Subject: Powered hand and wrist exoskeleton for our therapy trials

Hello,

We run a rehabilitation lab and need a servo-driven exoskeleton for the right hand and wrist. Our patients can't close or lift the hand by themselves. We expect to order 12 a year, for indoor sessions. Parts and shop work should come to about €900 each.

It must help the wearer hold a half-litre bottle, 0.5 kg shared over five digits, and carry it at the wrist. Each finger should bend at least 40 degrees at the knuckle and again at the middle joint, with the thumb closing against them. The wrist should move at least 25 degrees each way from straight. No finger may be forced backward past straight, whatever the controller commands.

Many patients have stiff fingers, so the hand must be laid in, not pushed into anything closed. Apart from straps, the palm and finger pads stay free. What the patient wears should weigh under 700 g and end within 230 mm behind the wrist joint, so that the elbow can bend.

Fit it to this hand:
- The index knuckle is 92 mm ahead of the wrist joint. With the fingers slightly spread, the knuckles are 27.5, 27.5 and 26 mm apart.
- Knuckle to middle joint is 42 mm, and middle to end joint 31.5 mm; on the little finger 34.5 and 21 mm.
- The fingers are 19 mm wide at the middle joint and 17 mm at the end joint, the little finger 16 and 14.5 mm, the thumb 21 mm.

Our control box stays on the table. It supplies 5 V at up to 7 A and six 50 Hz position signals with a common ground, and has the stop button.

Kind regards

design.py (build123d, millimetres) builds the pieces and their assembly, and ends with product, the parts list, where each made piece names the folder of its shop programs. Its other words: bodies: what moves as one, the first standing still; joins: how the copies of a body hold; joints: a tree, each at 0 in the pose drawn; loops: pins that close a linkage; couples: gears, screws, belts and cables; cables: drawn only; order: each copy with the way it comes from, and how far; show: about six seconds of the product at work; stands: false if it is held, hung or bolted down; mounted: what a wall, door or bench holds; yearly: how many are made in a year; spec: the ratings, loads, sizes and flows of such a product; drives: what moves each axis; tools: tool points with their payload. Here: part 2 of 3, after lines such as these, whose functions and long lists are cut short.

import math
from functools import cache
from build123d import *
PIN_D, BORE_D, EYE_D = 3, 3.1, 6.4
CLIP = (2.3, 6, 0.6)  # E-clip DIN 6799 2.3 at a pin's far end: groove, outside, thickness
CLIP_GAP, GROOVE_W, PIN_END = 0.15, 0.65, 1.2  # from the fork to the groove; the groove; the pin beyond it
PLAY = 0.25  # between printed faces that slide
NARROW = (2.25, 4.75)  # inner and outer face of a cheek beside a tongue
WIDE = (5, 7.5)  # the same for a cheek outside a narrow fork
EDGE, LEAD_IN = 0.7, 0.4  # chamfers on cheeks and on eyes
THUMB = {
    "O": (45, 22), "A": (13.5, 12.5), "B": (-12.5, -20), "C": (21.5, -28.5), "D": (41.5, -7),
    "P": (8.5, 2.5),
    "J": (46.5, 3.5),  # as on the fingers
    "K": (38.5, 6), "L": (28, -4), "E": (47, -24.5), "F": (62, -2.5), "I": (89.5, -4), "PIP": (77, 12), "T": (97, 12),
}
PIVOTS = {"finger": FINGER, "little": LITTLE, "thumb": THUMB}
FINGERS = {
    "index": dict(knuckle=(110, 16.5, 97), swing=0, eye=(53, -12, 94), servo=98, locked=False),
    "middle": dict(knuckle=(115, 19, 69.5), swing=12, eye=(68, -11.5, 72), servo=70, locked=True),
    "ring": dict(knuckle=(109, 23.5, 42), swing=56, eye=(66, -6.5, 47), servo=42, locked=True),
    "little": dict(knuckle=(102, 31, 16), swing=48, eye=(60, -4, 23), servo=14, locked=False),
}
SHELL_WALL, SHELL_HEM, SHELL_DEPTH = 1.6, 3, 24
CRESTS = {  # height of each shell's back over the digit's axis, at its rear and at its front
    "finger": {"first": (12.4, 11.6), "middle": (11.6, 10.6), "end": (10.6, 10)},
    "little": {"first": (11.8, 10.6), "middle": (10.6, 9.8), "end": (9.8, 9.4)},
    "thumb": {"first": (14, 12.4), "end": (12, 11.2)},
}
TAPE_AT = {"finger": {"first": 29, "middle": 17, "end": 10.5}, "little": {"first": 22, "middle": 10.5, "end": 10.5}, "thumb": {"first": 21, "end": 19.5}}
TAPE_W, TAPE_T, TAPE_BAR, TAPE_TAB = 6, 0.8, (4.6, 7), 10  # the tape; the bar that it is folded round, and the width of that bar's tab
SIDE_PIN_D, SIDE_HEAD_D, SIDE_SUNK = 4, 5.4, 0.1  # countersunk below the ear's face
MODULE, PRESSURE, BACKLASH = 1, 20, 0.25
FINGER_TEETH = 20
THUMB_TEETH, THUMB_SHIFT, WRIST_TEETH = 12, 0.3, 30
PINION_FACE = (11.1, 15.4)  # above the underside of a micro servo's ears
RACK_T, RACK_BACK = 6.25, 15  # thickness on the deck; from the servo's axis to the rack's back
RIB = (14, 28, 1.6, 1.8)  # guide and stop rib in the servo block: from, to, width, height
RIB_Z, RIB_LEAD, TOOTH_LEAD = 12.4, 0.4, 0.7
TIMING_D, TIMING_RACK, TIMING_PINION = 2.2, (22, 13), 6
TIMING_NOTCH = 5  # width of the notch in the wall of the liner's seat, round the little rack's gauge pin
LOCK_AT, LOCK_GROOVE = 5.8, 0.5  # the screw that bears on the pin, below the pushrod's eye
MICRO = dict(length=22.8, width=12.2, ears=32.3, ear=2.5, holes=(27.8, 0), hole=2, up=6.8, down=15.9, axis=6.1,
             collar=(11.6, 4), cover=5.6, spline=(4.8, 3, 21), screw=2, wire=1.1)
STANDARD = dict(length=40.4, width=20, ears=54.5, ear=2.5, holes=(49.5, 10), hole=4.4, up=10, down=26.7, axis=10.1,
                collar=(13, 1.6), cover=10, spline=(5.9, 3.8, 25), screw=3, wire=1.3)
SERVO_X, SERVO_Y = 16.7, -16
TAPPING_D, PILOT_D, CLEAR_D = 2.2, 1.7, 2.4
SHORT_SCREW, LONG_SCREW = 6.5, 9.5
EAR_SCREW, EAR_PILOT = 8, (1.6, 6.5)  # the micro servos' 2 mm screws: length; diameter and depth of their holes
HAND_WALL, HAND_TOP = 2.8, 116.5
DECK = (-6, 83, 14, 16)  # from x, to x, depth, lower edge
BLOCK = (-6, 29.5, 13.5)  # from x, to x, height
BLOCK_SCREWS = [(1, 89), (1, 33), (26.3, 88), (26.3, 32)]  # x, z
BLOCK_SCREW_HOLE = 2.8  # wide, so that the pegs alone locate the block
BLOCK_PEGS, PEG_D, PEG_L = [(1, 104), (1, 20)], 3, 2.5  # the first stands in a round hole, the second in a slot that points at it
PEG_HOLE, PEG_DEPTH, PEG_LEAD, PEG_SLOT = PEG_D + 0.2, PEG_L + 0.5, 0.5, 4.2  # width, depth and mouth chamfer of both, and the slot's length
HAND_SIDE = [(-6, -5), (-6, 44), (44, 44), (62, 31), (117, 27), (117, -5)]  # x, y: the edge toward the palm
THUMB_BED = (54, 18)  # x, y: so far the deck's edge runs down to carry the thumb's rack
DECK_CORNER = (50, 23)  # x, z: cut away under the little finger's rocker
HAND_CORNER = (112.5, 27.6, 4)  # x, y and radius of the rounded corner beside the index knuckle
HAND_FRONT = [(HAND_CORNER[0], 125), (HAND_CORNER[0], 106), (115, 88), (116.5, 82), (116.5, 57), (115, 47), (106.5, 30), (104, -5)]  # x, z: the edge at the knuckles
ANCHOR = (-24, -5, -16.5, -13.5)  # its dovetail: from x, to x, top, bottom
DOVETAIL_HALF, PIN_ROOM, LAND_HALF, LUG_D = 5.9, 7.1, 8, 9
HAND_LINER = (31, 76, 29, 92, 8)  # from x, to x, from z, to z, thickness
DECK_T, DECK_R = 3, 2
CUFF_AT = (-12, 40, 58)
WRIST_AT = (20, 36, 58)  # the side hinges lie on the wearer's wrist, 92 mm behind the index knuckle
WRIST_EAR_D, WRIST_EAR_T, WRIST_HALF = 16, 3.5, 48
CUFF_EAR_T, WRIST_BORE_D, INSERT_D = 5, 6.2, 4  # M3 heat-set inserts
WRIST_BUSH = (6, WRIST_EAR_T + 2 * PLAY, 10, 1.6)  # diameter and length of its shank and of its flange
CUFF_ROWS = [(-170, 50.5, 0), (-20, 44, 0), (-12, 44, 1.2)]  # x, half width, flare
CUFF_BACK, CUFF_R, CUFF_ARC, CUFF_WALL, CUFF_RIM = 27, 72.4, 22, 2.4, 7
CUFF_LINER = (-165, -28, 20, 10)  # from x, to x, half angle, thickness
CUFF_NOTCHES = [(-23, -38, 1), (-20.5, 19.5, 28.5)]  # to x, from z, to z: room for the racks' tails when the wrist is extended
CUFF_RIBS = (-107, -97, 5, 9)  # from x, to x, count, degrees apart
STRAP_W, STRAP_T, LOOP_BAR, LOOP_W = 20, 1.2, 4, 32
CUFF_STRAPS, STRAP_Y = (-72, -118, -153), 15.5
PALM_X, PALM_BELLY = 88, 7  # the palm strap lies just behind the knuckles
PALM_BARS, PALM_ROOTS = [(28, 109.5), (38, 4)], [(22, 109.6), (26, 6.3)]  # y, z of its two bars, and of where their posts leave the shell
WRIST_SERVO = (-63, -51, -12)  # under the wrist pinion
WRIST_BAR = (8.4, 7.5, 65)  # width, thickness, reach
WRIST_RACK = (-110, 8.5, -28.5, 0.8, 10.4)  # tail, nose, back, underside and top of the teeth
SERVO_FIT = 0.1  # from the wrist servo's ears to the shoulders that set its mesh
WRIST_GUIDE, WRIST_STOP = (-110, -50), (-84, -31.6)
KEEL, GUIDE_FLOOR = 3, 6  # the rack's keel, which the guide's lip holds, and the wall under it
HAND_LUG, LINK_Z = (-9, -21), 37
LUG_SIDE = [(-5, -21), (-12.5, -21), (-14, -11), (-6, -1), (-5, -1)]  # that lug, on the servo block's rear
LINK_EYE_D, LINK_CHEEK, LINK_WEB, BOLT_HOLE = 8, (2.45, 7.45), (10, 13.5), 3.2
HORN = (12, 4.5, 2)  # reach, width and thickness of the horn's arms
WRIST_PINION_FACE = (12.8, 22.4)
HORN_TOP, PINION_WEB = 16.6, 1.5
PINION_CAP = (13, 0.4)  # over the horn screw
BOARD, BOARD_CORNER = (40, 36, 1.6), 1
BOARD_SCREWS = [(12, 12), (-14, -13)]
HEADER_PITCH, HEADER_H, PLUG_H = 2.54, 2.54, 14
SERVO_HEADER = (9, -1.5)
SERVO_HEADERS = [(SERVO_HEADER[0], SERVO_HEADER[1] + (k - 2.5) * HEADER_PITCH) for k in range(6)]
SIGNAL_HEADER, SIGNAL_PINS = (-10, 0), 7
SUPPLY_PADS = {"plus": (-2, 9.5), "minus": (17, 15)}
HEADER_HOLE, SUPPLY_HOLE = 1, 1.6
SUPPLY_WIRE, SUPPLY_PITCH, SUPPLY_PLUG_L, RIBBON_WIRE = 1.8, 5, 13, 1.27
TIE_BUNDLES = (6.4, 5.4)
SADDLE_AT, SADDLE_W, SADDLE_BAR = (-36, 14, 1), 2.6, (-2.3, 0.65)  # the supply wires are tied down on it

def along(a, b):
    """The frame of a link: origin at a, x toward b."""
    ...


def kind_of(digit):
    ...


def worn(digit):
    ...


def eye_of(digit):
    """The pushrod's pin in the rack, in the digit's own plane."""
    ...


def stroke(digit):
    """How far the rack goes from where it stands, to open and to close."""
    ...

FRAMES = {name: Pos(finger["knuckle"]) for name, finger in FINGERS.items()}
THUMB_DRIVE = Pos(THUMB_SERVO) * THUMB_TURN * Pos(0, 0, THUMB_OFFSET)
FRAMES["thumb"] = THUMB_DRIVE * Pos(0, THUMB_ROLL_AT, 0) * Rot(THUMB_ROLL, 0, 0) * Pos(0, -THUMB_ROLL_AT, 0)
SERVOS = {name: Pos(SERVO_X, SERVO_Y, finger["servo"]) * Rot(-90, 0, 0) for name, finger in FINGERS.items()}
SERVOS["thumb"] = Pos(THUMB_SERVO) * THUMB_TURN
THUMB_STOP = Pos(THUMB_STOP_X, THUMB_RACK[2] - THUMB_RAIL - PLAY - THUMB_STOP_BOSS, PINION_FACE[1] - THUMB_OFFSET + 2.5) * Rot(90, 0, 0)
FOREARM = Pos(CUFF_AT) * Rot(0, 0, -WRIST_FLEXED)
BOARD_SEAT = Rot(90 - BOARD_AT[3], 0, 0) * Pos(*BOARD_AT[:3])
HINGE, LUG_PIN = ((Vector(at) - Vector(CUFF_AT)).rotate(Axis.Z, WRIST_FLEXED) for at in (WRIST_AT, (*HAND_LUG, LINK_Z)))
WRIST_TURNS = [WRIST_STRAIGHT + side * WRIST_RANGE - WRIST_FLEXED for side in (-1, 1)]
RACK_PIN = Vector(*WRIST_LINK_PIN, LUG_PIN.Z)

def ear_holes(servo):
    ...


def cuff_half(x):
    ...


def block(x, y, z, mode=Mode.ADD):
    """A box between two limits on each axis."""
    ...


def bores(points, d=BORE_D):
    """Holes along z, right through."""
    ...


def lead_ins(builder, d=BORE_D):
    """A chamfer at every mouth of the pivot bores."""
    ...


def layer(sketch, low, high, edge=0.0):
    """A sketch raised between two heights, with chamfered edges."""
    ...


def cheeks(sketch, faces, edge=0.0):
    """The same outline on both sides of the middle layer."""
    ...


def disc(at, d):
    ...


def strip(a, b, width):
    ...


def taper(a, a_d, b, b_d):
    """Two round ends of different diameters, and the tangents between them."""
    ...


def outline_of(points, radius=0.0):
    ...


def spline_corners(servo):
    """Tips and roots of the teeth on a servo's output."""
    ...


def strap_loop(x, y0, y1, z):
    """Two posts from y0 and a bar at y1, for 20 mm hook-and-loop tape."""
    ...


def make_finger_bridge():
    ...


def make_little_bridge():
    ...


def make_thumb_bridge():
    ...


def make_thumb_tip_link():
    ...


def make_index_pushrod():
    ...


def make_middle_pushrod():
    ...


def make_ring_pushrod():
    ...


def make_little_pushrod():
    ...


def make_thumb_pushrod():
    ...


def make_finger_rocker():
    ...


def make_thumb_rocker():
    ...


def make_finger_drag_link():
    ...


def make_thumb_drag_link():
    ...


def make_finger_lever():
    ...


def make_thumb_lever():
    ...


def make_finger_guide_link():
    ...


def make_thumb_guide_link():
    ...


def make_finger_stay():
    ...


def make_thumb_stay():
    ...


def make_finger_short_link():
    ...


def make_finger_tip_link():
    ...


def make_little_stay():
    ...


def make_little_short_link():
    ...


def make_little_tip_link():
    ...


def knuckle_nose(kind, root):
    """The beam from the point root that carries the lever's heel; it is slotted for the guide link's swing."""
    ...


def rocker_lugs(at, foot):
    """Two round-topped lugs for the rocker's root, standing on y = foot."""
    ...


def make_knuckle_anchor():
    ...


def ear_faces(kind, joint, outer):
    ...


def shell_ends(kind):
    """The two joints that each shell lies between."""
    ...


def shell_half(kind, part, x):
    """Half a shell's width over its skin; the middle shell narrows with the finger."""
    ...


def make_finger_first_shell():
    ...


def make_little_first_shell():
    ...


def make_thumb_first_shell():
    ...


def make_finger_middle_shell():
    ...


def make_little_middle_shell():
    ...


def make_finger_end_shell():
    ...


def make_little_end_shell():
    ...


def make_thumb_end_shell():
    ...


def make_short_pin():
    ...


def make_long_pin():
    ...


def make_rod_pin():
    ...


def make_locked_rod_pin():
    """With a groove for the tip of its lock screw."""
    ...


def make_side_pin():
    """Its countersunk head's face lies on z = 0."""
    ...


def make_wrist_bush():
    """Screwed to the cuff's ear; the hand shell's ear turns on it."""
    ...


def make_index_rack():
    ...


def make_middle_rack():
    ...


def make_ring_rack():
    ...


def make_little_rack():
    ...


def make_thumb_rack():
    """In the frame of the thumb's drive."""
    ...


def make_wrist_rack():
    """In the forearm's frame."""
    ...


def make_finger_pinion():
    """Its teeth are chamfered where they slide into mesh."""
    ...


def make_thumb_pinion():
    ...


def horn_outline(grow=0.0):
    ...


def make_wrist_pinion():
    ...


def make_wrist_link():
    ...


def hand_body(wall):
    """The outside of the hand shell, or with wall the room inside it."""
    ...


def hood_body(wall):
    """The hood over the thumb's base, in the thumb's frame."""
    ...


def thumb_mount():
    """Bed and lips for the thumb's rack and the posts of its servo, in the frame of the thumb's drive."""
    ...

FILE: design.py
def make_hand_shell():
    x0, x1, depth, low = DECK
    wrist_x, wrist_y, wrist_z = WRIST_AT
    with BuildPart() as shell:
        block((x0, x1), (0, depth), (low, HAND_TOP))
        fillet(shell.faces().sort_by(Axis.X)[-1].edges() + shell.edges().filter_by(Axis.X).group_by(Axis.Y)[-1].group_by(Axis.Z)[-1], DECK_R)
        block((DECK_CORNER[0], x1), (0, depth), (low, DECK_CORNER[1]), Mode.SUBTRACT)
        block(BLOCK[:2], (0, DECK_T), (0, low + 1))
        block(BLOCK[:2], (0, wrist_y), (wrist_z - WRIST_HALF - PLAY - WRIST_EAR_T, low + 1))  # wall from the deck to the lower wrist ear
        block((x0, THUMB_BED[0]), (0, THUMB_BED[1]), (HAND_TOP - 10, HAND_TOP))
        add(hand_body(0))
        extrude(outline_of(HAND_SIDE, 2), amount=130, both=True, mode=Mode.INTERSECT)
        extrude(Plane.XZ * outline_of([*HAND_FRONT, (130, -5), (130, 125)]), amount=70, both=True, mode=Mode.SUBTRACT)
        with BuildSketch(Plane.XY.offset(HAND_TOP)):
            x, y, r = HAND_CORNER
            with Locations((x - r, y - r)):
                Rectangle(2 * r, 2 * r, align=Align.MIN)
                Circle(r - 0.1, mode=Mode.SUBTRACT)
        extrude(amount=-12, mode=Mode.SUBTRACT)
        add([hood_body(0).moved(FRAMES["thumb"]), thumb_mount().moved(THUMB_DRIVE)])
        add([hand_body(HAND_WALL), hood_body(HAND_WALL).moved(FRAMES["thumb"])], mode=Mode.SUBTRACT)
        _, b, c, d, _ = HAND_LINER  # flat seat for the liner and the block's screws, open toward the forearm
        block((x0, b + 1), (DECK_T - 1, DECK_T + 0.5), (c - 1, d + 1))
        block((x0, b + 0.5), (DECK_T, 20), (c - 0.5, d + 0.5), Mode.SUBTRACT)
        with BuildSketch(Plane.XZ.offset(-DECK_T)):
            gauge = Vector(TIMING_RACK[0], FINGERS["little"]["servo"] + TIMING_RACK[1])
            add(strip(gauge, (gauge.X, c), TIMING_NOTCH))
        extrude(amount=-depth, mode=Mode.SUBTRACT)

        # thumb lugs
        with BuildPart(mode=Mode.PRIVATE) as lugs:
            add([*rocker_lugs(THUMB["A"], 21.5), knuckle_nose("thumb", (30.5, 12))])
            bores([THUMB[name] for name in "AKJ"])
            lead_ins(lugs)
            add(hood_body(HAND_WALL - 0.3), mode=Mode.SUBTRACT)
        add(lugs.part.moved(FRAMES["thumb"]))

        # a land with a dovetail for each knuckle anchor
        start, end, top, bottom = ANCHOR
        slot = [(top - 14, PIN_ROOM), (top, PIN_ROOM), (top, NARROW[1] + 0.1), (bottom + 0.1, DOVETAIL_HALF + 0.15)]
        with BuildPart():  # webs that tie each land to the skin on both sides
            for x, y, z in (finger["knuckle"] for finger in FINGERS.values()):
                block((x + start - 3, x + end), (y + top - 6, y + bottom + 2.4), (z - LAND_HALF - 1.5, z + LAND_HALF + 1.5))
            add(hand_body(0.5), mode=Mode.INTERSECT)
        for x, y, z in (finger["knuckle"] for finger in FINGERS.values()):
            block((x + start - 2, x + end), (y + top, y + bottom + 2.4), (z - LAND_HALF, z + LAND_HALF))
            section = outline_of([*slot, *[(v, -w) for v, w in reversed(slot)]])
            extrude(Pos(x + start, y, z) * (Plane.YZ * section), amount=40, dir=(1, 0, 0), mode=Mode.SUBTRACT)
            block((x + end, x + 20), (y - 24, y - 6), (z - PIN_ROOM, z + PIN_ROOM), Mode.SUBTRACT)

        # wrist ears, with room inside for the cuff's arms and a seat outside for the bushes
        hinge, inner = Vector(wrist_x, wrist_y), WRIST_HALF + PLAY
        with BuildSketch(mode=Mode.PRIVATE) as swept:
            Polygon(hinge, *[hinge + (Vector(CUFF_AT) - Vector(WRIST_AT)).rotate(Axis.Z, -turn) * 1.4 for turn in WRIST_TURNS], align=None)
            offset(amount=WRIST_EAR_D / 2 + 1)
        with Locations((0, 0, wrist_z)):
            add(cheeks(strip(hinge, hinge + Vector(6, -6), WRIST_EAR_D), (inner, inner + WRIST_EAR_T)))
            add(layer(swept.sketch, -inner, inner), mode=Mode.SUBTRACT)
            add(cheeks(disc(hinge, WRIST_BUSH[2] + 1), (inner + WRIST_EAR_T, inner + WRIST_EAR_T + 2)), mode=Mode.SUBTRACT)
        add(layer(disc(hinge, WRIST_BORE_D), 0, 112), mode=Mode.SUBTRACT)

        # a bar on two posts for each end of the palm strap
        for root, at in zip(PALM_ROOTS, PALM_BARS):
            add(Plane.YZ.offset(PALM_X) * layer(disc(at, 2.4 * LOOP_BAR), -STRAP_W / 2 - 1, STRAP_W / 2 + 1), mode=Mode.SUBTRACT)
            loop = [layer(disc(at, LOOP_BAR), -LOOP_W / 2 + 1, LOOP_W / 2 - 1), *cheeks(taper(root, HAND_WALL - 0.4, at, LOOP_BAR + 1), (STRAP_W / 2 + 1, LOOP_W / 2))]
            add([Plane.YZ.offset(PALM_X) * part for part in loop])

        # holes for the servo block's screws, for a driver to the pinions' screws, and for the timing pins
        axes = [finger["servo"] for finger in FINGERS.values()]
        timing = [(x, z + up) for z in axes for x, up in (TIMING_RACK, (SERVO_X, TIMING_PINION))]
        for points, d, deep in ((BLOCK_SCREWS, BLOCK_SCREW_HOLE, 4), ([(SERVO_X, z) for z in axes], 5.5, 25), (timing, TIMING_D, 18)):
            with Locations(*[Pos(x, 0, z) * Rot(90, 0, 0) for x, z in points]):
                Hole(d / 2, deep)

        # a round hole and a slot for the servo block's pegs
        with BuildSketch(Plane.XZ):
            with Locations(BLOCK_PEGS[0]):
                Circle(PEG_HOLE / 2)
            with Locations(BLOCK_PEGS[1]):
                SlotOverall(PEG_SLOT, PEG_HOLE, rotation=90)
        extrude(amount=-PEG_DEPTH, mode=Mode.SUBTRACT)
        chamfer(shell.edges(Select.LAST).group_by(Axis.Y)[0], PEG_LEAD)
    return shell.part


def make_servo_block():
    x0, x1, height = BLOCK
    roof, floor = -RACK_T - 2 * PLAY, SERVO_Y + MICRO["up"] + MICRO["collar"][1] + 0.45
    with BuildPart() as housing:
        block((x0, x1), (-height, 0), (0, HAND_TOP))
        fillet(housing.edges().filter_by(Axis.Y) + housing.edges().filter_by(Axis.Z).group_by(Axis.Y)[0], 0.8)
        for name, finger in FINGERS.items():
            z, front = finger["servo"], SERVO_X + MICRO["axis"] + PLAY
            block((front - MICRO["length"] - 2 * PLAY, front), (-height, floor), (z - MICRO["width"] / 2 - PLAY, z + MICRO["width"] / 2 + PLAY), Mode.SUBTRACT)
            with Locations(Pos(SERVO_X, 0, z) * Rot(-90, 0, 0)):
                Hole(MODULE * (FINGER_TEETH / 2 + 1) + 0.4, 5.4)
            block((x0, x1), (roof, 0), (z + MODULE * (FINGER_TEETH / 2 - 1) - 0.4, z + RACK_BACK + PLAY), Mode.SUBTRACT)
            with BuildPart() as rib:
                block(RIB[:2], (roof, roof + RIB[3]), (z + RIB_Z - RIB[2] / 2, z + RIB_Z + RIB[2] / 2))
                chamfer(rib.edges().group_by(Axis.Y)[-1], RIB_LEAD)
            with Locations(*[SERVOS[name] * Pos(x, 0, MICRO["ear"]) * Rot(180, 0, 0) for x, _ in ear_holes(MICRO)]):
                Hole(EAR_PILOT[0] / 2, EAR_PILOT[1])
        with Locations(*[Pos(x, 0, z) * Rot(-90, 0, 0) for x, z in BLOCK_SCREWS]):
            Hole(PILOT_D / 2, 8)
        with Locations(*[Pos(x, 0, z) * Rot(-90, 0, 0) for x, z in BLOCK_PEGS]):
            Cylinder(PEG_D / 2, 2 * PEG_L)
        chamfer(housing.edges().group_by(Axis.Y)[-1], 0.4)
        with BuildSketch(Plane.XY.offset(LINK_Z)):  # the lug for the wrist link
            add([outline_of(LUG_SIDE), disc(HAND_LUG, LINK_EYE_D)])
            add(disc(HAND_LUG, BOLT_HOLE), mode=Mode.SUBTRACT)
        extrude(amount=LINK_CHEEK[0] - PLAY, both=True)
    return housing.part


def cuff_section(x, half, grow):
    """A three-centred arch: the crown keeps its radius along the cuff, and the flanks widen toward the elbow."""
    turn = math.radians(CUFF_ARC)
    flank = (half - CUFF_R * math.sin(turn)) / (1 - math.sin(turn))
    crown = Vector(CUFF_R - CUFF_BACK, 0)
    with BuildSketch(Plane.YZ.offset(x)) as section:
        with BuildLine():
            CenterArc(crown, CUFF_R + grow, 180 - CUFF_ARC, 2 * CUFF_ARC)
            ends = []
            for side in (-1, 1):
                centre = crown + Vector(-math.cos(turn), side * math.sin(turn)) * (CUFF_R - flank)
                arc = CenterArc(centre, flank + grow, 180 - side * CUFF_ARC, -side * (90 - CUFF_ARC))
                ends.append(Line(arc @ 1, (20, (arc @ 1).Y)) @ 1)
            Line(*ends)
        make_face()
    return section.sketch


def cuff_body(inset):
    """The outside of the cuff, or with inset the room inside it."""
    with BuildPart() as body:
        loft([cuff_section(x, half, flare - inset) for x, half, flare in CUFF_ROWS], ruled=True)
    return body.part


def cuff_fittings():
    """What stands on the cuff's back: rack guide, servo bars, board seat, saddle and ribs."""
    _, _, back, low, high = WRIST_RACK
    servo_x, servo_y, servo_z = WRIST_SERVO
    width, thick, reach = WRIST_BAR
    root, floor = servo_y + MODULE * (WRIST_TEETH / 2 + 1.25), low - KEEL - PLAY
    with BuildPart() as fittings:
        for crest, below, above in ((back - 6, low - 2, high + 3), (back - 9, floor - GUIDE_FLOOR, low - PLAY)):
            section = outline_of([(crest, below), (-22, below), (-22, above), (crest, above)], 0.8)
            extrude(Plane.YZ.offset(WRIST_GUIDE[0]) * section, amount=WRIST_GUIDE[1] - WRIST_GUIDE[0], dir=(1, 0, 0))
        for x in sorted({x for x, _ in ear_holes(STANDARD)}):
            foot = servo_z + STANDARD["ear"]
            block((servo_x + x - width / 2, servo_x + x + width / 2), (-reach, -22), (foot, foot + thick))
            chamfer(fittings.edges().filter_by(Axis.Z).group_by(Axis.Y)[0].filter_by(lambda e: abs(e.center().X - servo_x - x) < width), 2)
            knee = outline_of([(-22, foot + 1), (-36, foot + 1), (-36, foot), (-22, foot - 12)])
            extrude(Plane.YZ.offset(servo_x + x) * knee, amount=width / 2, both=True)
            half = STANDARD["width"] / 2 + SERVO_FIT  # a shoulder on each side of the servo's ear
            for shoulder in ((-reach + 2, servo_y - half), (servo_y + half, -30)):
                block((servo_x + x - width / 2, servo_x + x + width / 2), shoulder, (servo_z, foot))
        block((WRIST_GUIDE[0], -40), (back - 7, back + PLAY), (low - PLAY, high + PLAY), Mode.SUBTRACT)
        block((WRIST_GUIDE[0], -40), (root - PLAY, back + PLAY), (floor, low), Mode.SUBTRACT)
        add(layer(disc(WRIST_STOP, PILOT_D), floor - GUIDE_FLOOR, floor), mode=Mode.SUBTRACT)
        for x, y in ear_holes(STANDARD):
            add(layer(disc((servo_x + x, servo_y + y), 3.4), servo_z, 0), mode=Mode.SUBTRACT)

        with BuildPart(mode=Mode.PRIVATE) as seat:
            with BuildSketch():
                RectangleRounded(BOARD[0] + 4, BOARD[1] + 3, 6)
            extrude(amount=-12, taper=-8)
            fillet(seat.edges().group_by(Axis.Z)[-1], 1.5)
            with BuildSketch():
                RectangleRounded(BOARD[0] - 2, BOARD[1] - 2, 2)
                with Locations(*BOARD_SCREWS):
                    Circle(3, mode=Mode.SUBTRACT)
            extrude(amount=-12, mode=Mode.SUBTRACT)
            with Locations(*BOARD_SCREWS):
                Hole(PILOT_D / 2, 6)
        add(seat.part.moved(BOARD_SEAT))

        with BuildPart(mode=Mode.PRIVATE) as saddle:
            block((-6, 6), (-SADDLE_W / 2, SADDLE_W / 2), (-9, SADDLE_BAR[1]))
            chamfer(saddle.edges().filter_by(Axis.Y).group_by(Axis.Z)[-1], 1.5)
            block((-2.5, 2.5), (-SADDLE_W, SADDLE_W), (SADDLE_BAR[0] - 2.2, SADDLE_BAR[0]), Mode.SUBTRACT)
        add(saddle.part.moved(BOARD_SEAT * Pos(SADDLE_AT)))

        x0, x1, count, step = CUFF_RIBS
        tooth = Plane.YZ.offset(x0) * outline_of([(-28, -3), (-34.5, -2.4), (-38.5, -0.8), (-38.5, 0.8), (-34.5, 2.4), (-28, 3)])
        for k in range(count):
            extrude(Pos(0, 8, 13) * Rot(-2 - step * k, 0, 0) * tooth, amount=x1 - x0, dir=(1, 0, 0))
    return fittings.part


def make_cuff():
    with BuildPart() as cuff:
        add(cuff_body(0))
        add(cuff_fittings())
        add(cuff_body(CUFF_WALL), mode=Mode.SUBTRACT)
        split(bisect_by=Plane.XZ.offset(-CUFF_RIM), keep=Keep.TOP)
        for way in (-1, 1):
            for x in CUFF_STRAPS:
                add(strap_loop(x, CUFF_RIM - 3, STRAP_Y, way * (cuff_half(x) - 1)))
            ramp = [(-36, 43), (-26, WRIST_HALF), (-14, WRIST_HALF), (-14, WRIST_HALF - CUFF_EAR_T), (-20, 42.2), (-36, 42.2)]
            with BuildPart(mode=Mode.PRIVATE) as ear:
                extrude(Plane.XZ * outline_of([(x, way * z) for x, z in ramp]), amount=WRIST_EAR_D / 2 - 0.5, both=True)
            add(ear.part)
        add(cheeks(strip((-14, -0.5), HINGE, WRIST_EAR_D), (WRIST_HALF - CUFF_EAR_T, WRIST_HALF), EDGE))
        add(layer(disc(HINGE, INSERT_D), -50, 50), mode=Mode.SUBTRACT)
        for x, low, high in CUFF_NOTCHES:
            with BuildSketch(Plane.XZ.offset(8)):
                with Locations((0, (low + high) / 2)):
                    RectangleRounded(-2 * x, high - low, 1.5)
            extrude(amount=CUFF_BACK, mode=Mode.SUBTRACT)
    return cuff.part


# ================================================================ liners, board
def make_cuff_liner():
    x0, x1, half, thick = CUFF_LINER
    with BuildPart() as liner:
        with BuildSketch():
            with Locations(((x0 + x1) / 2, thick / 2 + CUFF_WALL - CUFF_R)):
                Rectangle(x1 - x0, thick)
        revolve(liner.pending_faces[0].rotate(Axis.X, -half), Axis.X, 2 * half)
    return liner.part


def make_hand_liner():
    x0, x1, z0, z1, thick = HAND_LINER
    with BuildPart() as liner:
        with BuildSketch():
            with Locations(((x0 + x1) / 2, (z0 + z1) / 2)):
                RectangleRounded(x1 - x0, z1 - z0, 3)
        extrude(amount=thick)
    return liner.part


def header_pins(at, count, across):
    steps = [(k - (count - 1) / 2) * HEADER_PITCH for k in range(count)]
    return [(at[0], at[1] + s) if across else (at[0] + s, at[1]) for s in steps]


def make_board():
    with BuildPart() as board:
        with BuildSketch():
            RectangleRounded(*BOARD[:2], BOARD_CORNER)
            with Locations(*BOARD_SCREWS):
                Circle(CLEAR_D / 2, mode=Mode.SUBTRACT)
            with Locations(*[p for at in SERVO_HEADERS for p in header_pins(at, 3, False)], *header_pins(SIGNAL_HEADER, SIGNAL_PINS, True)):
                Circle(HEADER_HOLE / 2, mode=Mode.SUBTRACT)
            with Locations(*SUPPLY_PADS.values()):
                Circle(SUPPLY_HOLE / 2, mode=Mode.SUBTRACT)
        extrude(amount=BOARD[2])
    return board.part


# ================================================================ bought parts
def servo_case(servo):
    """The underside of the ears lies on z = 0, the output's axis is z, and the lead leaves at +x."""
    length, width, up, down = (servo[key] for key in ("length", "width", "up", "down"))
    middle, (collar, rise) = servo["axis"] - length / 2, servo["collar"]
    with BuildPart() as case:
        block((middle - length / 2, middle + length / 2), (-width / 2, width / 2), (-down, up))
        fillet(case.edges().filter_by(Axis.Z), 0.6)
        for z in (0.55 * up, -0.7 * down):  # seams between lid, middle and floor
            with BuildSketch(Plane.XY.offset(z)):
                with Locations((middle, 0)):
                    Rectangle(length + 1, width + 1)
                    Rectangle(length - 0.5, width - 0.5, mode=Mode.SUBTRACT)
            extrude(amount=0.25, mode=Mode.SUBTRACT)
        with BuildSketch():
            with Locations((middle, 0)):
                RectangleRounded(servo["ears"], width, 1)
            with Locations(*ear_holes(servo)):
                Circle(servo["hole"] / 2, mode=Mode.SUBTRACT)
        extrude(amount=servo["ear"])
        with BuildSketch(Plane.XY.offset(up)):
            Circle(collar / 2)
            with Locations((-collar / 2 - 0.15 * servo["cover"], 0)):
                Circle(servo["cover"] / 2)
        extrude(amount=rise)
        with Locations((0, 0, up + rise)):
            Hole(servo["spline"][0] / 2 + 0.05, 2)
        with BuildSketch(Plane.XY.offset(-down)):  # the four screws that close the case
            with Locations((middle, 0)):
                with GridLocations(length - 3.8, width - 3.8, 2, 2):
                    Circle(1.3)
                    Rectangle(1.6, 0.4, mode=Mode.SUBTRACT)
        extrude(amount=0.4, mode=Mode.SUBTRACT)
        with Locations((servo["axis"], 0, 4 - down)):
            Box(2, 3 * servo["wire"] + 0.8, servo["wire"] + 0.6, mode=Mode.SUBTRACT)  # where the lead comes out
    return case.part


def servo_output(servo):
    d, height, _ = servo["spline"]
    low = servo["up"] + servo["collar"][1]
    with BuildPart() as output:
        add(layer(disc((0, 0), d + 0.02), low - 2, low))
        add(layer(outline_of(spline_corners(servo)), low, low + height))
        with Locations((0, 0, low + height)):
            Hole(servo["screw"] / 2, height + 1)
    return output.part


def make_micro_servo():
    return servo_case(MICRO)


def make_micro_servo_output():
    return servo_output(MICRO)


def make_wrist_servo():
    return servo_case(STANDARD)


def make_wrist_servo_output():
    return servo_output(STANDARD)


def make_wrist_servo_horn():
    d, low = STANDARD["spline"][0], STANDARD["up"] + STANDARD["collar"][1]
    with BuildPart() as horn:
        add(layer(horn_outline(), HORN_TOP - HORN[2], HORN_TOP))
        add(layer(disc((0, 0), d + 2.4), low + 0.5, HORN_TOP))
        add(servo_output(STANDARD), mode=Mode.SUBTRACT)
        bores([(0, 0)], BOLT_HOLE)
    return horn.part


def make_button_screw(length):
    """M3."""
    with BuildPart() as screw:
        Cylinder(5.7 / 2, 1.65, align=(Align.CENTER, Align.CENTER, Align.MIN))
        chamfer(screw.edges().sort_by(Axis.Z)[-1], 1.3)
        with BuildSketch(Plane.XY.offset(0.6)):
            RegularPolygon(1, 6, major_radius=False)
        extrude(amount=2, mode=Mode.SUBTRACT)
        Cylinder(3 / 2, length, align=(Align.CENTER, Align.CENTER, Align.MAX))
    return screw.part


def pan_screw(d, length, head_d, head_h, point):
    with BuildPart() as screw:
        Cylinder(head_d / 2, head_h, align=(Align.CENTER, Align.CENTER, Align.MIN))
        chamfer(screw.edges().sort_by(Axis.Z)[-1], 0.4 * head_h)
        with Locations((0, 0, head_h)):
            for angle in (0, 90):
                Box(0.55 * head_d, 0.12 * head_d, head_h, rotation=(0, 0, angle), mode=Mode.SUBTRACT)
        Cylinder(d / 2, length - point[0], align=(Align.CENTER, Align.CENTER, Align.MAX))
        with Locations((0, 0, -length)):
            Cone(point[1] / 2, d / 2, point[0], align=(Align.CENTER, Align.CENTER, Align.MIN))
    return screw.part


def make_tapping_screw(length):
    return pan_screw(TAPPING_D, length, 4.2, 1.8, (1.8, 0.4))


def make_ear_screw():
    return pan_screw(MICRO["hole"], EAR_SCREW, 3.8, 1.65, (1.6, 0.4))


def make_machine_screw(d, length):
    head_d, head_h = {2: (4, 1.6), 3: (5.6, 2.4)}[d]
    return pan_screw(d, length, head_d, head_h, (0.12 * d, 0.76 * d))


def make_lock_nut():
    with BuildPart() as nut:
        with BuildSketch():
            RegularPolygon(5.5 / 2, 6, major_radius=False)
        extrude(amount=2.4)
        add(layer(disc((0, 0), 5.2), 2.4, 4))
        bores([(0, 0)], 3)
    return nut.part


def make_washer():
    with BuildPart() as washer:
        add(layer(disc((0, 0), 7), 0, 0.5))
        bores([(0, 0)], 3.2)
    return washer.part


def make_insert():
    with BuildPart() as insert:
        add(layer(disc((0, 0), INSERT_D), -4, 0))
        bores([(0, 0)], 3)
    return insert.part


def make_pinion_cap():
    return layer(disc((0, 0), PINION_CAP[0]), 0, PINION_CAP[1])


def make_strap(half, belly):
    """Hook-and-loop tape, folded back round a bar at each end."""
    with BuildPart() as strap:
        with BuildSketch(Plane.YZ):
            with Locations((LOOP_BAR / 2, 0)):
                Ellipse(belly, half + STRAP_T / 2)
                Ellipse(belly - STRAP_T, half - STRAP_T / 2, mode=Mode.SUBTRACT)
                Rectangle(2 * belly, 3 * half, align=(Align.MAX, Align.CENTER), mode=Mode.SUBTRACT)
            with Locations((0, -half), (0, half)):
                RectangleRounded(LOOP_BAR + 2 * STRAP_T + 0.1, LOOP_BAR + 2 * STRAP_T + 0.1, STRAP_T + 0.6)
                RectangleRounded(LOOP_BAR + 0.1, LOOP_BAR + 0.1, 0.6, mode=Mode.SUBTRACT)
        extrude(amount=STRAP_W / 2, both=True)
    return strap.part


def make_band(kind, part):
    """Narrow hook-and-loop tape under a digit, folded back round the bar at each side of its shell."""
    x, (top, bottom) = TAPE_AT[kind][part], TAPE_BAR
    half, belly = shell_half(kind, part, x) - SHELL_WALL / 2, min(CRESTS[kind][part]) + 1 - bottom
    with BuildPart() as band:
        with BuildSketch(Plane.YZ.offset(x)):
            with Locations((bottom + 0.2, 0)):
                Ellipse(belly, half + TAPE_T / 2)
                Ellipse(belly - TAPE_T, half - TAPE_T, mode=Mode.SUBTRACT)
                Rectangle(2 * belly, 3 * half, align=(Align.MAX, Align.CENTER), mode=Mode.SUBTRACT)
            with Locations(*[((top + bottom) / 2, z) for z in (-half, half)]):
                RectangleRounded(bottom - top + 2 * TAPE_T + 0.1, SHELL_WALL + 2 * TAPE_T + 0.25, TAPE_T)
                Rectangle(bottom - top + 0.1, SHELL_WALL + 0.25, mode=Mode.SUBTRACT)
        extrude(amount=TAPE_W / 2, both=True)
    return band.part


def make_clip():
    """Its mouth is toward +x."""
    groove, outside, thick = CLIP
    with BuildPart() as clip:
        with BuildSketch():
            Circle(outside / 2)
            Circle(groove / 2, mode=Mode.SUBTRACT)
            Polygon((0, -0.9), (outside / 2, -1.25), (outside / 2, 1.25), (0, 0.9), align=None, mode=Mode.SUBTRACT)
        extrude(amount=thick)
    return clip.part


def make_header(count, rows):
    with BuildPart() as header:
        Box(count * HEADER_PITCH, rows * HEADER_PITCH, HEADER_H, align=(Align.CENTER, Align.CENTER, Align.MIN))
        with Locations((0, 0, 2.75)):
            with GridLocations(HEADER_PITCH, HEADER_PITCH, count, rows):
                Box(0.64, 0.64, 11.5)
    return header.part


def make_plug(count):
    with BuildPart() as plug:
        Box(count * HEADER_PITCH, HEADER_PITCH - 0.06, PLUG_H, align=(Align.CENTER, Align.CENTER, Align.MIN))
        chamfer(plug.edges().filter_by(Axis.Z), 0.25)
        with Locations(*header_pins((0, 0), count, False)):
            Box(0.62, 0.62, 13, mode=Mode.SUBTRACT)
            with Locations((0, 0, PLUG_H)):
                Box(1.7, 1.7, 6, mode=Mode.SUBTRACT)
    return plug.part

def make_supply_plug():
    """XT30: the wires enter at z = 0."""
    with BuildPart() as plug:
        with BuildSketch():
            RectangleRounded(10.2, 5.2, 1)
        extrude(amount=-SUPPLY_PLUG_L / 2)
        with BuildSketch():
            SlotOverall(8.8, 3.8)
        extrude(amount=-SUPPLY_PLUG_L)
        with Locations(*[(x, 0, -SUPPLY_PLUG_L) for x in (-SUPPLY_PITCH / 2, SUPPLY_PITCH / 2)]):
            Cylinder(1, 10, mode=Mode.SUBTRACT)
    return plug.part


def make_cable_tie(bundle):
    """Drawn round a bundle that runs along z."""
    with BuildPart() as tie:
        add(layer(disc((0, 0), bundle + 2), -1.25, 1.25))
        block((bundle / 2 + 0.3, bundle / 2 + 3.9), (-2.5, 2.5), (-2.35, 2.35))
        fillet(tie.edges().filter_by(Axis.X).filter_by(lambda e: e.length > 3), 0.8)
        block((bundle / 2 + 3.9, bundle / 2 + 7), (-0.5, 0.5), (-1.25, 1.25))
        bores([(0, 0)], bundle)
    return tie.part


# ================================================================ where everything stands
DIGITS = [*FINGERS, "thumb"]
LOCKED = [name for name, finger in FINGERS.items() if finger["locked"]]
GLUED = [name for name in DIGITS if name not in LOCKED]
# Each pin is counted to the outermost fork on it.
SHORT_PINS = [(d, p) for d in DIGITS for p in "PABKLFHI" if p in PIVOTS[kind_of(d)]]
LONG_PINS = [(d, p) for d in DIGITS for p in "CDJEG" if p in PIVOTS[kind_of(d)]]
SIDE_PINS = [(d, p, way) for d in DIGITS for p in ("PIP", "DIP") if p in PIVOTS[kind_of(d)] for way in (1, -1)]
LINK_PIVOTS = SHORT_PINS + LONG_PINS
LONG_FINGERS = [name for name in FINGERS if kind_of(name) == "finger"]
LITTLE_PARTS = ["bridge", "stay", "short link", "tip link", "first shell", "middle shell", "end shell"]
EAR_SCREWS = [(d, x) for d in DIGITS for x, _ in ear_holes(MICRO)]
WRIST_BOLTS = ear_holes(STANDARD)[:2] + ear_holes(STANDARD)[3:]
WORLD, FLIP, THUMB_FRAME = Location(), Rot(180, 0, 0), FRAMES["thumb"]
WRIST_DRIVE = FOREARM * Pos(WRIST_SERVO)
BOARD_PLACE = FOREARM * BOARD_SEAT
BOARD_TOP = BOARD_PLACE * Pos(0, 0, BOARD[2])
WRIST_SIDES = [FOREARM * Pos(HINGE) * turn * Pos(0, 0, WRIST_HALF) for turn in (WORLD, FLIP)]
PALM_ENDS = [Vector(PALM_X, *at) for at in PALM_BARS]
PALM_PLACE = Plane((PALM_ENDS[0] + PALM_ENDS[1]) / 2, (1, 0, 0), PALM_ENDS[0] - PALM_ENDS[1]).location
LINK_PINS = [FOREARM * Pos(RACK_PIN), FOREARM * Pos(LUG_PIN)]


def link_at(digit, a, b):
    return FRAMES[digit] * along(worn(digit)[a], worn(digit)[b])


def pivot_at(digit, name):
    return FRAMES[digit] * Pos(worn(digit)[name])


def eye_at(digit):
    return FRAMES[digit] * Pos(eye_of(digit))


def rod_at(digit):
    return FRAMES[digit] * along((eye_of(digit).X, eye_of(digit).Y), worn(digit)["P"])


def rack_at(digit):
    return Pos(FINGERS[digit]["eye"][0], 0, FINGERS[digit]["servo"])


def rack_per_degree(teeth):
    return math.radians(MODULE * teeth / 2)


def pinion_at(digit):
    turned = 0 if digit == "thumb" else -stroke(digit)[1] / rack_per_degree(FINGER_TEETH)
    return SERVOS[digit] * Rot(0, 0, turned)


def head_side(digit, name):
    """A pin goes in from the side that is free."""
    return -1 if digit == "thumb" and name not in "AP" else 1


def pin_at(digit, name):
    return pivot_at(digit, name) * Rot(90 - 90 * head_side(digit, name), 0, 0)


def clip_at(digit, name):
    half = NARROW[1] if (digit, name) in SHORT_PINS else WIDE[1]
    return pin_at(digit, name) * Pos(0, 0, -half - CLIP_GAP - GROOVE_W) * Rot(0, 0, head_side(digit, name) * (0 if name == "K" else 90))


def side_pin_at(digit, name, way):
    return pivot_at(digit, name) * Rot(90 - 90 * way, 0, 0) * Pos(0, 0, ear_faces(kind_of(digit), name, True)[1] - SIDE_SUNK)


def lock_screw_at(digit):
    return eye_at(digit) * Pos(0, LOCK_GROOVE - PIN_D / 2 - SHORT_SCREW, -LOCK_AT) * Rot(90, 0, 0)


def strap_size(k):
    return cuff_half(CUFF_STRAPS[k]) - 1, 16 + 4 * k


def station(frame, at, heading, across):
    """A place on a lead's way: z runs along the lead and x across its wires."""
    heading, across = Vector(heading).normalized(), Vector(across)
    return Plane(frame * Plane(at, across - heading * across.dot(heading), heading).location)


def aside(plane, by):
    return Plane(plane.origin + plane.y_dir * by, plane.x_dir, plane.z_dir)


def course(first, frame, points, last):
    """The stations at the free points between two fixed ones; the lead twists evenly on the way."""
    line = [first.origin, *[(frame * Pos(point)).position for point in points], last.origin]
    headings = [first.z_dir, *[((b - a).normalized() + (c - b).normalized()).normalized() for a, b, c in zip(line, line[1:], line[2:])], last.z_dir]
    across = [first.x_dir]
    for old, new in zip(headings, headings[1:]):
        across.append(across[-1] - (old + new) * (across[-1].dot(new) / (1 + old.dot(new))))
    twist = across[-1].get_signed_angle(last.x_dir, last.z_dir) / (len(line) - 1)
    return [Plane(line[k], across[k].rotate(Axis((0, 0, 0), headings[k]), k * twist), headings[k]) for k in range(1, len(line) - 1)]


def wires(colours, d, *stretches):
    """Wires side by side. A stretch is (body, pitch of the wires, stations)."""
    return [{"d": d, "finish": f"{colour} plastic",
             "through": [[body, [round(v, 2) for v in plane.origin + plane.x_dir * pitch * (k - (len(colours) - 1) / 2)], [round(v, 3) for v in plane.z_dir]]
                         for body, pitch, planes in stretches for plane in planes]} for k, colour in enumerate(colours)]


def lead_exit(place, servo):
    return station(place, (servo["axis"] - 0.8, 0, 4 - servo["down"]), (1, 0, 0), (0, 1, 0))


def plug_mouth(at):
    return station(BOARD_TOP, (*at, HEADER_H + PLUG_H - 2), (0, 0, -1), (1, 0, 0))


HAND_TIE = station(WORLD, (7, -40, 70), (-1, 0.25, 0.4), (0, 1, 0))
CUFF_TIE = station(FOREARM, (-30.5, -55, 60), (-0.9, 0, 0.45), (0, 1, 0))
HANK_TIE = station(FOREARM, (-61, -64, 27), (0.35, 0.35, 0.85), (0, 1, 0))
RIBBON_END = station(FOREARM, (-87, -110, -56.5), (0, -1, 0), (-1, 0, 0))  # toward the control box
SUPPLY_END = station(FOREARM, (-105, -110, -55), (0, -1, 0), (-1, 0, 0))
DIGIT_LEADS = {
    "little": [(30, -32, 21), (24, -39, 43), (18, -42, 61)],
    "ring": [(31, -32, 45), (30, -37, 54), (20, -41, 64)],
    "middle": [(32, -30, 66), (34, -35, 57), (25, -41, 58), (16, -42, 66)],
    "index": [(29, -33, 92), (25, -38, 80), (16, -41, 71)],
    "thumb": [(50, -14, 132), (46, -28, 125), (37, -35, 114), (31, -39, 103), (28, -41, 90), (20, -43, 75)],
}
# Between the two ties the digit leads stand off the wrist in a service loop, which pays out as the hand flexes
SERVICE_LOOP = {"hand": [(-7, -39, 84)], "cuff": [(-11, -44, 104), (-22, -40, 121), (-36, -26, 124), (-47, -10, 116)]}
CUFF_LOOP = [(-45, -55, 71), (-62, -55, 81), (-79, -54, 81), (-84, -52, 68), (-73, -49, 61), (-59, -44, 58)]
WRIST_LEAD = [[(-44, -54, -35), (-39, -65, -21), (-44, -70, -3), (-59, -70, 12)], [(-51, -59, 38), (-40, -59, 46), (-41, -64, 57), (-53, -64, 54), (-57, -62, 40)],
              [(-70, -71, 9), (-90, -80, -22), (-100, -80, -28), (-104, -76, -18), (-80, -69, 9)], [(-58, -57, 42), (-55, -49, 49)]]
RIBBON = [(-79, -42, 54), (-92, -47, 44), (-98, -57, 22), (-99, -71, 1), (-95, -88, -16), (-87, -97, -42)]
SUPPLY_WIRES = {"plus": ("red", [(-67, -20, 54)]), "minus": ("black", [(-50, -17, 57), (-64, -19, 59)])}
SUPPLY_PAIR = station(BOARD_PLACE, (-17, 14, 11), (-1, 0, -0.5), (0, -1, 0))
SUPPLY_TIED = [station(BOARD_PLACE * Pos(SADDLE_AT), (x, 0, SADDLE_BAR[1] + SUPPLY_WIRE / 2), (-1, 0, 0), (0, -1, 0)) for x in (3, -3)]
SUPPLY = [(-113, -22, 48), (-117, -39, 37), (-116, -56, 15), (-114, -74, -8), (-106, -94, -38)]
LEAD_COLOURS, RIBBON_COLOURS = ("#f08a1c", "#d2321e", "#5a2418"), ("grey", "violet", "blue", "green", "yellow", "orange", "red")

# One rail: 5 V, limited to 7 A in the control box, which is left out with its controller and its latching stop button; that button opens this rail.
# The red and black pair (0.75 mm2, XT30 plug) brings it to the board's pads, and a resettable fuse for each servo to the middle pin of its header.
# Header 1: wrist servo, 0.9 A rated and 2.7 A at stall; its fuse holds 1.1 A and trips at 2.2 A.
# Headers 2 to 6: the digit servos, 0.3 A rated and 0.8 A at stall; each fuse holds 0.35 A and trips at 0.7 A.
# So a brief stall passes, and a lasting stall or a shorted lead is cut off. Each servo has one lead: orange pulse, red 5 V, brown ground.
# Driver and potentiometer are inside each servo. The ribbon brings the six 50 Hz pulses and the signal ground. There is no brake, fan or further sensor.
cables = []
plug_row = plug_mouth(SERVO_HEADERS[3])
loop = course(CUFF_TIE, FOREARM, CUFF_LOOP, plug_row)
service = course(HAND_TIE, WORLD, SERVICE_LOOP["hand"] + SERVICE_LOOP["cuff"], CUFF_TIE)
on_hand = len(SERVICE_LOOP["hand"])
hand_side, cuff_side = [HAND_TIE, *service[:on_hand]], [*service[on_hand:], CUFF_TIE]
for k, (digit, points) in enumerate(DIGIT_LEADS.items()):
    d, start = MICRO["wire"], lead_exit(SERVOS[digit], MICRO)
    tied, fanned = (2 - k) * (d + 0.05), (2 - k) * HEADER_PITCH
    cables += wires(LEAD_COLOURS, d, ("hand", d, [start, *course(start, WORLD, points, aside(HAND_TIE, tied)), *[aside(plane, tied) for plane in hand_side]]),
                    ("cuff", d, [*[aside(plane, tied) for plane in cuff_side], *[aside(plane, 0.8 * fanned) for plane in loop]]), ("cuff", HEADER_PITCH, [aside(plug_row, fanned)]))

d, back = STANDARD["wire"], Plane(HANK_TIE.origin, HANK_TIE.x_dir, -HANK_TIE.z_dir)  # the wrist lead's spare length is folded and tied
fixed = [lead_exit(WRIST_DRIVE, STANDARD), aside(HANK_TIE, -d), back, aside(HANK_TIE, d), plug_mouth(SERVO_HEADERS[0])]
hank = [plane for first, points, last in zip(fixed, WRIST_LEAD, fixed[1:]) for plane in (first, *course(first, FOREARM, points, last))]
cables += wires(LEAD_COLOURS, d, ("cuff", d, hank), ("cuff", HEADER_PITCH, fixed[-1:]))

start = station(BOARD_TOP, (*SIGNAL_HEADER, HEADER_H + PLUG_H - 2), (0, 0, 1), (0, 1, 0))
cables += wires(RIBBON_COLOURS, RIBBON_WIRE, ("cuff", HEADER_PITCH, [start]), ("cuff", RIBBON_WIRE, course(start, FOREARM, RIBBON, RIBBON_END)), ("cuff", HEADER_PITCH, [RIBBON_END]))

pair = wires([colour for colour, _ in SUPPLY_WIRES.values()][::-1], SUPPLY_WIRE, ("cuff", SUPPLY_WIRE, [SUPPLY_PAIR, *SUPPLY_TIED, *course(SUPPLY_TIED[-1], FOREARM, SUPPLY, SUPPLY_END)]), ("cuff", SUPPLY_PITCH, [SUPPLY_END]))
for wire, (pole, (colour, points)) in zip(pair[::-1], SUPPLY_WIRES.items()):
    pad = station(BOARD_TOP, (*SUPPLY_PADS[pole], 0), (0, 0, 1), (1, 0, 0))
    wire["through"][:0] = wires([colour], SUPPLY_WIRE, ("cuff", 0, [pad, *course(pad, FOREARM, points, SUPPLY_PAIR)]))[0]["through"]
cables += pair

if __name__ == "__main__":
    fingers = {name: maker() for name, maker in dict(
        anchor=make_knuckle_anchor, rocker=make_finger_rocker, drag=make_finger_drag_link, lever=make_finger_lever, guide=make_finger_guide_link,
        bridge=make_finger_bridge, stay=make_finger_stay, short=make_finger_short_link, tip=make_finger_tip_link, first=make_finger_first_shell,
        middle=make_finger_middle_shell, end=make_finger_end_shell, pinion=make_finger_pinion).items()}
    short_pin, long_pin, side_pin, wrist_bush = make_short_pin(), make_long_pin(), make_side_pin(), make_wrist_bush()
    rod_pin, locked_rod_pin, insert, small_tie = make_rod_pin(), make_locked_rod_pin(), make_insert(), make_cable_tie(TIE_BUNDLES[1])
    servo, output, plug, ribbon_plug, tie = make_micro_servo(), make_micro_servo_output(), make_plug(3), make_plug(SIGNAL_PINS), make_cable_tie(TIE_BUNDLES[0])
    short_screw, long_screw, nut, washer = make_tapping_screw(SHORT_SCREW), make_tapping_screw(LONG_SCREW), make_lock_nut(), make_washer()
    pinion_screw, servo_bolt, link_bolt = make_machine_screw(2, 5), make_machine_screw(3, 16), make_machine_screw(3, 20)
    ear_screw, hinge_screw, clip = make_ear_screw(), make_button_screw(10), make_clip()
    bands = {(kind, part): make_band(kind, part) for kind in PIVOTS for part in shell_ends(kind)}
    assembly = Compound(children=[
        FOREARM * make_cuff(),  # Cuff-1
        FOREARM * Pos(0, CUFF_R - CUFF_BACK, 0) * make_cuff_liner(),  # Cuff liner-1
        FOREARM * Pos(CUFF_STRAPS[0], STRAP_Y, 0) * make_strap(*strap_size(0)),  # Front strap-1
        FOREARM * Pos(CUFF_STRAPS[1], STRAP_Y, 0) * make_strap(*strap_size(1)),  # Middle strap-1
        FOREARM * Pos(CUFF_STRAPS[2], STRAP_Y, 0) * make_strap(*strap_size(2)),  # Rear strap-1
        WRIST_DRIVE * make_wrist_servo(),  # Wrist servo-1
        WRIST_DRIVE * Rot(0, 0, 90) * make_wrist_servo_output(),  # Wrist servo output-1
        WRIST_DRIVE * Rot(0, 0, 90) * make_wrist_servo_horn(),  # Wrist servo horn-1
        WRIST_DRIVE * Pos(0, 0, HORN_TOP + PINION_WEB) * make_button_screw(6),  # Horn screw-1
        WRIST_DRIVE * Rot(0, 0, 90) * make_wrist_pinion(),  # Wrist pinion-1
        WRIST_DRIVE * Pos(0, 0, WRIST_PINION_FACE[1]) * make_pinion_cap(),  # Pinion cap-1
        *[WRIST_DRIVE * Pos(x, y, STANDARD["ear"] + WRIST_BAR[1]) * servo_bolt for x, y in WRIST_BOLTS],  # Servo bolt
        *[WRIST_DRIVE * Pos(x, y, 0) * FLIP * washer for x, y in WRIST_BOLTS],  # Washer
        *[WRIST_DRIVE * Pos(x, y, -0.5) * FLIP * nut for x, y in WRIST_BOLTS],  # Lock nut
        FOREARM * make_wrist_rack(),  # Wrist rack-1
        FOREARM * along(RACK_PIN, LUG_PIN) * make_wrist_link(),  # Wrist link-1
        *[pin * Pos(0, 0, -LINK_CHEEK[1]) * FLIP * link_bolt for pin in LINK_PINS],  # Link bolt
        *[pin * Pos(0, 0, LINK_CHEEK[1]) * nut for pin in LINK_PINS],  # Lock nut
        *[side * insert for side in WRIST_SIDES],  # Insert
        *[side * Pos(0, 0, WRIST_BUSH[1]) * wrist_bush for side in WRIST_SIDES],  # Wrist bush
        *[side * Pos(0, 0, WRIST_BUSH[1] + WRIST_BUSH[3]) * hinge_screw for side in WRIST_SIDES],  # Hinge screw
        FOREARM * Pos(*WRIST_STOP, WRIST_RACK[3] - KEEL - PLAY - GUIDE_FLOOR) * FLIP * long_screw,  # Stop screw-1
        THUMB_DRIVE * THUMB_STOP * long_screw,  # Stop screw-2

        BOARD_PLACE * make_board(),  # Board-1
        *[BOARD_TOP * Pos(x, y, 0) * short_screw for x, y in BOARD_SCREWS],  # Board screw
        BOARD_TOP * Pos(*SERVO_HEADER, 0) * make_header(3, len(SERVO_HEADERS)),  # Servo header-1
        *[BOARD_TOP * Pos(x, y, HEADER_H) * plug for x, y in SERVO_HEADERS],  # Servo plug
        BOARD_TOP * Pos(*SIGNAL_HEADER, 0) * Rot(0, 0, 90) * make_header(SIGNAL_PINS, 1),  # Signal header-1
        BOARD_TOP * Pos(*SIGNAL_HEADER, HEADER_H) * Rot(0, 0, 90) * ribbon_plug,  # Signal plug-1
        RIBBON_END.location * Pos(0, 0, PLUG_H - 2) * FLIP * ribbon_plug,  # Signal plug-2
        SUPPLY_END.location * FLIP * make_supply_plug(),  # Supply plug-1
        CUFF_TIE.location * Rot(0, 0, 135) * tie,  # Cable tie-1
        HAND_TIE.location * Rot(0, 0, 90) * tie,  # Cable tie-2
        HANK_TIE.location * Rot(0, 0, 180) * small_tie,  # Small cable tie-1
        BOARD_PLACE * Pos(SADDLE_AT) * Rot(-45, 0, 0) * Rot(0, -90, 0) * small_tie,  # Small cable tie-2

        make_hand_shell(),  # Hand shell-1
        Pos(0, DECK_T + HAND_LINER[4], 0) * Rot(90, 0, 0) * make_hand_liner(),  # Hand liner-1
        PALM_PLACE * make_strap(math.dist(*PALM_BARS) / 2, PALM_BELLY),  # Palm strap-1
        make_servo_block(),  # Servo block-1
        *[Pos(x, DECK_T, z) * Rot(-90, 0, 0) * long_screw for x, z in BLOCK_SCREWS],  # Block screw
        *[SERVOS[d] * servo for d in DIGITS],  # Micro servo
        *[pinion_at(d) * output for d in DIGITS],  # Micro servo output
        *[SERVOS[d] * Pos(x, 0, 0) * FLIP * ear_screw for d, x in EAR_SCREWS],  # Ear screw
        *[pinion_at(d) * fingers["pinion"] for d in FINGERS],  # Finger pinion
        pinion_at("thumb") * make_thumb_pinion(),  # Thumb pinion-1
        *[pinion_at(d) * Pos(0, 0, PINION_FACE[1]) * pinion_screw for d in DIGITS],  # Pinion screw
        rack_at("index") * make_index_rack(),  # Index rack-1
        rack_at("middle") * make_middle_rack(),  # Middle rack-1
        rack_at("ring") * make_ring_rack(),  # Ring rack-1
        rack_at("little") * make_little_rack(),  # Little rack-1
        THUMB_DRIVE * make_thumb_rack(),  # Thumb rack-1
        *[eye_at(d) * Rot(180 * (d == "thumb"), 0, 0) * rod_pin for d in GLUED],  # Rod pin
        *[eye_at(d) * locked_rod_pin for d in LOCKED],  # Locked rod pin
        *[lock_screw_at(d) * short_screw for d in LOCKED],  # Lock screw
        rod_at("index") * make_index_pushrod(),  # Index pushrod-1
        rod_at("middle") * make_middle_pushrod(),  # Middle pushrod-1
        rod_at("ring") * make_ring_pushrod(),  # Ring pushrod-1
        rod_at("little") * make_little_pushrod(),  # Little pushrod-1
        rod_at("thumb") * make_thumb_pushrod(),  # Thumb pushrod-1

        *[FRAMES[d] * fingers["anchor"] for d in FINGERS],  # Knuckle anchor
        *[link_at(d, "A", "B") * fingers["rocker"] for d in FINGERS],  # Finger rocker
        *[link_at(d, "B", "C") * fingers["drag"] for d in FINGERS],  # Finger drag link
        *[link_at(d, "D", "C") * fingers["lever"] for d in FINGERS],  # Finger lever
        *[link_at(d, "K", "L") * fingers["guide"] for d in FINGERS],  # Finger guide link
        *[link_at(d, "C", "G") * fingers["bridge"] for d in LONG_FINGERS],  # Finger bridge
        *[link_at(d, "F", "E") * fingers["stay"] for d in LONG_FINGERS],  # Finger stay
        *[link_at(d, "H", "G") * fingers["short"] for d in LONG_FINGERS],  # Finger short link
        *[link_at(d, "G", "I") * fingers["tip"] for d in LONG_FINGERS],  # Finger tip link
        *[link_at(d, "O", "PIP") * fingers["first"] for d in LONG_FINGERS],  # Finger first shell
        *[link_at(d, "PIP", "DIP") * fingers["middle"] for d in LONG_FINGERS],  # Finger middle shell
        *[link_at(d, "DIP", "T") * fingers["end"] for d in LONG_FINGERS],  # Finger end shell
        link_at("little", "C", "G") * make_little_bridge(),  # Little bridge-1
        link_at("little", "F", "E") * make_little_stay(),  # Little stay-1
        link_at("little", "H", "G") * make_little_short_link(),  # Little short link-1
        link_at("little", "G", "I") * make_little_tip_link(),  # Little tip link-1
        link_at("little", "O", "PIP") * make_little_first_shell(),  # Little first shell-1
        link_at("little", "PIP", "DIP") * make_little_middle_shell(),  # Little middle shell-1
        link_at("little", "DIP", "T") * make_little_end_shell(),  # Little end shell-1
        link_at("thumb", "A", "B") * make_thumb_rocker(),  # Thumb rocker-1
        link_at("thumb", "B", "C") * make_thumb_drag_link(),  # Thumb drag link-1
        link_at("thumb", "D", "C") * make_thumb_lever(),  # Thumb lever-1
        link_at("thumb", "K", "L") * make_thumb_guide_link(),  # Thumb guide link-1
        link_at("thumb", "C", "E") * make_thumb_bridge(),  # Thumb bridge-1
        link_at("thumb", "F", "E") * make_thumb_stay(),  # Thumb stay-1
        link_at("thumb", "E", "I") * make_thumb_tip_link(),  # Thumb tip link-1
        link_at("thumb", "O", "PIP") * make_thumb_first_shell(),  # Thumb first shell-1
        link_at("thumb", "PIP", "T") * make_thumb_end_shell(),  # Thumb end shell-1
        *[link_at(d, "O", "PIP") * bands["finger", "first"] for d in LONG_FINGERS],  # Finger first band
        *[link_at(d, "PIP", "DIP") * bands["finger", "middle"] for d in LONG_FINGERS],  # Finger middle band
        *[link_at(d, "DIP", "T") * bands["finger", "end"] for d in LONG_FINGERS],  # Finger end band
        link_at("little", "O", "PIP") * bands["little", "first"],  # Little first band-1
        link_at("little", "PIP", "DIP") * bands["little", "middle"],  # Little middle band-1
        link_at("little", "DIP", "T") * bands["little", "end"],  # Little end band-1
        link_at("thumb", "O", "PIP") * bands["thumb", "first"],  # Thumb first band-1
        link_at("thumb", "PIP", "T") * bands["thumb", "end"],  # Thumb end band-1
        *[pin_at(d, p) * short_pin for d, p in SHORT_PINS],  # Short pin
        *[pin_at(d, p) * long_pin for d, p in LONG_PINS],  # Long pin
        *[clip_at(d, p) * clip for d, p in LINK_PIVOTS],  # Clip
        *[side_pin_at(*where) * side_pin for where in SIDE_PINS],  # Side pin
    ])


# ================================================================ the product
def spot(place):
    return [round(v, 3) for v in place.position]


def way(place, direction):
    return [round(v, 5) for v in (place * Pos(Vector(direction).normalized())).position - place.position]


def copy_of(digit, part):
    """The copy that serves as this part of this digit."""
    number = DIGITS.index(digit) + 1
    if part in ("rack", "pushrod"):
        return f"{digit.capitalize()} {part}-1"
    if part == "anchor":
        return "Hand shell-1" if digit == "thumb" else f"Knuckle anchor-{number}"
    if part in ("Micro servo", "Micro servo output", "Pinion screw"):
        return f"{part}-{number}"
    own = digit == "thumb" or digit == "little" and (part in LITTLE_PARTS or part.endswith("band"))
    return f"{digit.capitalize()} {part}-1" if own else f"Finger {part}-{number}"


def body_of(digit, part):
    return "hand" if part == "anchor" else f"{digit} {part}"


def pin_of(digit, name):
    if (digit, name) in SHORT_PINS:
        return f"Short pin-{SHORT_PINS.index((digit, name)) + 1}"
    return f"Long pin-{LONG_PINS.index((digit, name)) + 1}"


def clip_of(digit, name):
    return f"Clip-{LINK_PIVOTS.index((digit, name)) + 1}"


def side_pin_of(*where):
    return f"Side pin-{SIDE_PINS.index(where) + 1}"


def rod_pin_of(digit):
    return f"Locked rod pin-{LOCKED.index(digit) + 1}" if digit in LOCKED else f"Rod pin-{GLUED.index(digit) + 1}"


def holder(digit, name):
    """The fork that lies between a pin's head and its clip."""
    forks = dict(P="pushrod", A="anchor", B="rocker", K="anchor", L="first shell", F="stay", H="short link", I="tip link", C="bridge", D="lever", J="lever", E="bridge", G="bridge")
    return "tip link" if (digit, name) == ("thumb", "E") else forks[name]


def hinges(digit):
    """Name, pivot, the link that it is on and the link that it moves."""
    common = [("rocker", "A", "anchor", "rocker"), ("drag link", "B", "rocker", "drag link"), ("lever", "J", "anchor", "lever"), ("guide link", "K", "anchor", "guide link"),
              ("knuckle", "D", "lever", "first shell"), ("bridge", "C", "lever", "bridge"), ("stay", "F", "first shell", "stay")]
    if digit == "thumb":
        return [*common, ("end joint", "PIP", "first shell", "end shell"), ("tip link", "I", "end shell", "tip link")]
    return [*common, ("middle joint", "PIP", "first shell", "middle shell"), ("short link", "H", "middle shell", "short link"),
            ("end joint", "DIP", "middle shell", "end shell"), ("tip link", "I", "end shell", "tip link")]


def closures(digit):
    common = [("P", "rocker", "pushrod"), ("C", "drag link", "bridge"), ("L", "guide link", "first shell")]
    if digit == "thumb":
        return [*common, ("E", "stay", "tip link"), ("E", "bridge", "tip link")]
    return [*common, ("E", "stay", "bridge"), ("G", "short link", "bridge"), ("G", "tip link", "bridge")]


def teeth_of(digit):
    return THUMB_TEETH if digit == "thumb" else FINGER_TEETH


def servo_range(digit):
    return [round(end / rack_per_degree(teeth_of(digit)), 2) for end in stroke(digit)]


def put(names, place=None, direction=None, travel=30):
    names = [names] if isinstance(names, str) else list(names)
    return {"put": names} if place is None else {"put": names, "from": way(place, direction), "travel": travel}


def numbered(name, count, first=1):
    return [f"{name}-{k}" for k in range(first, first + count)]
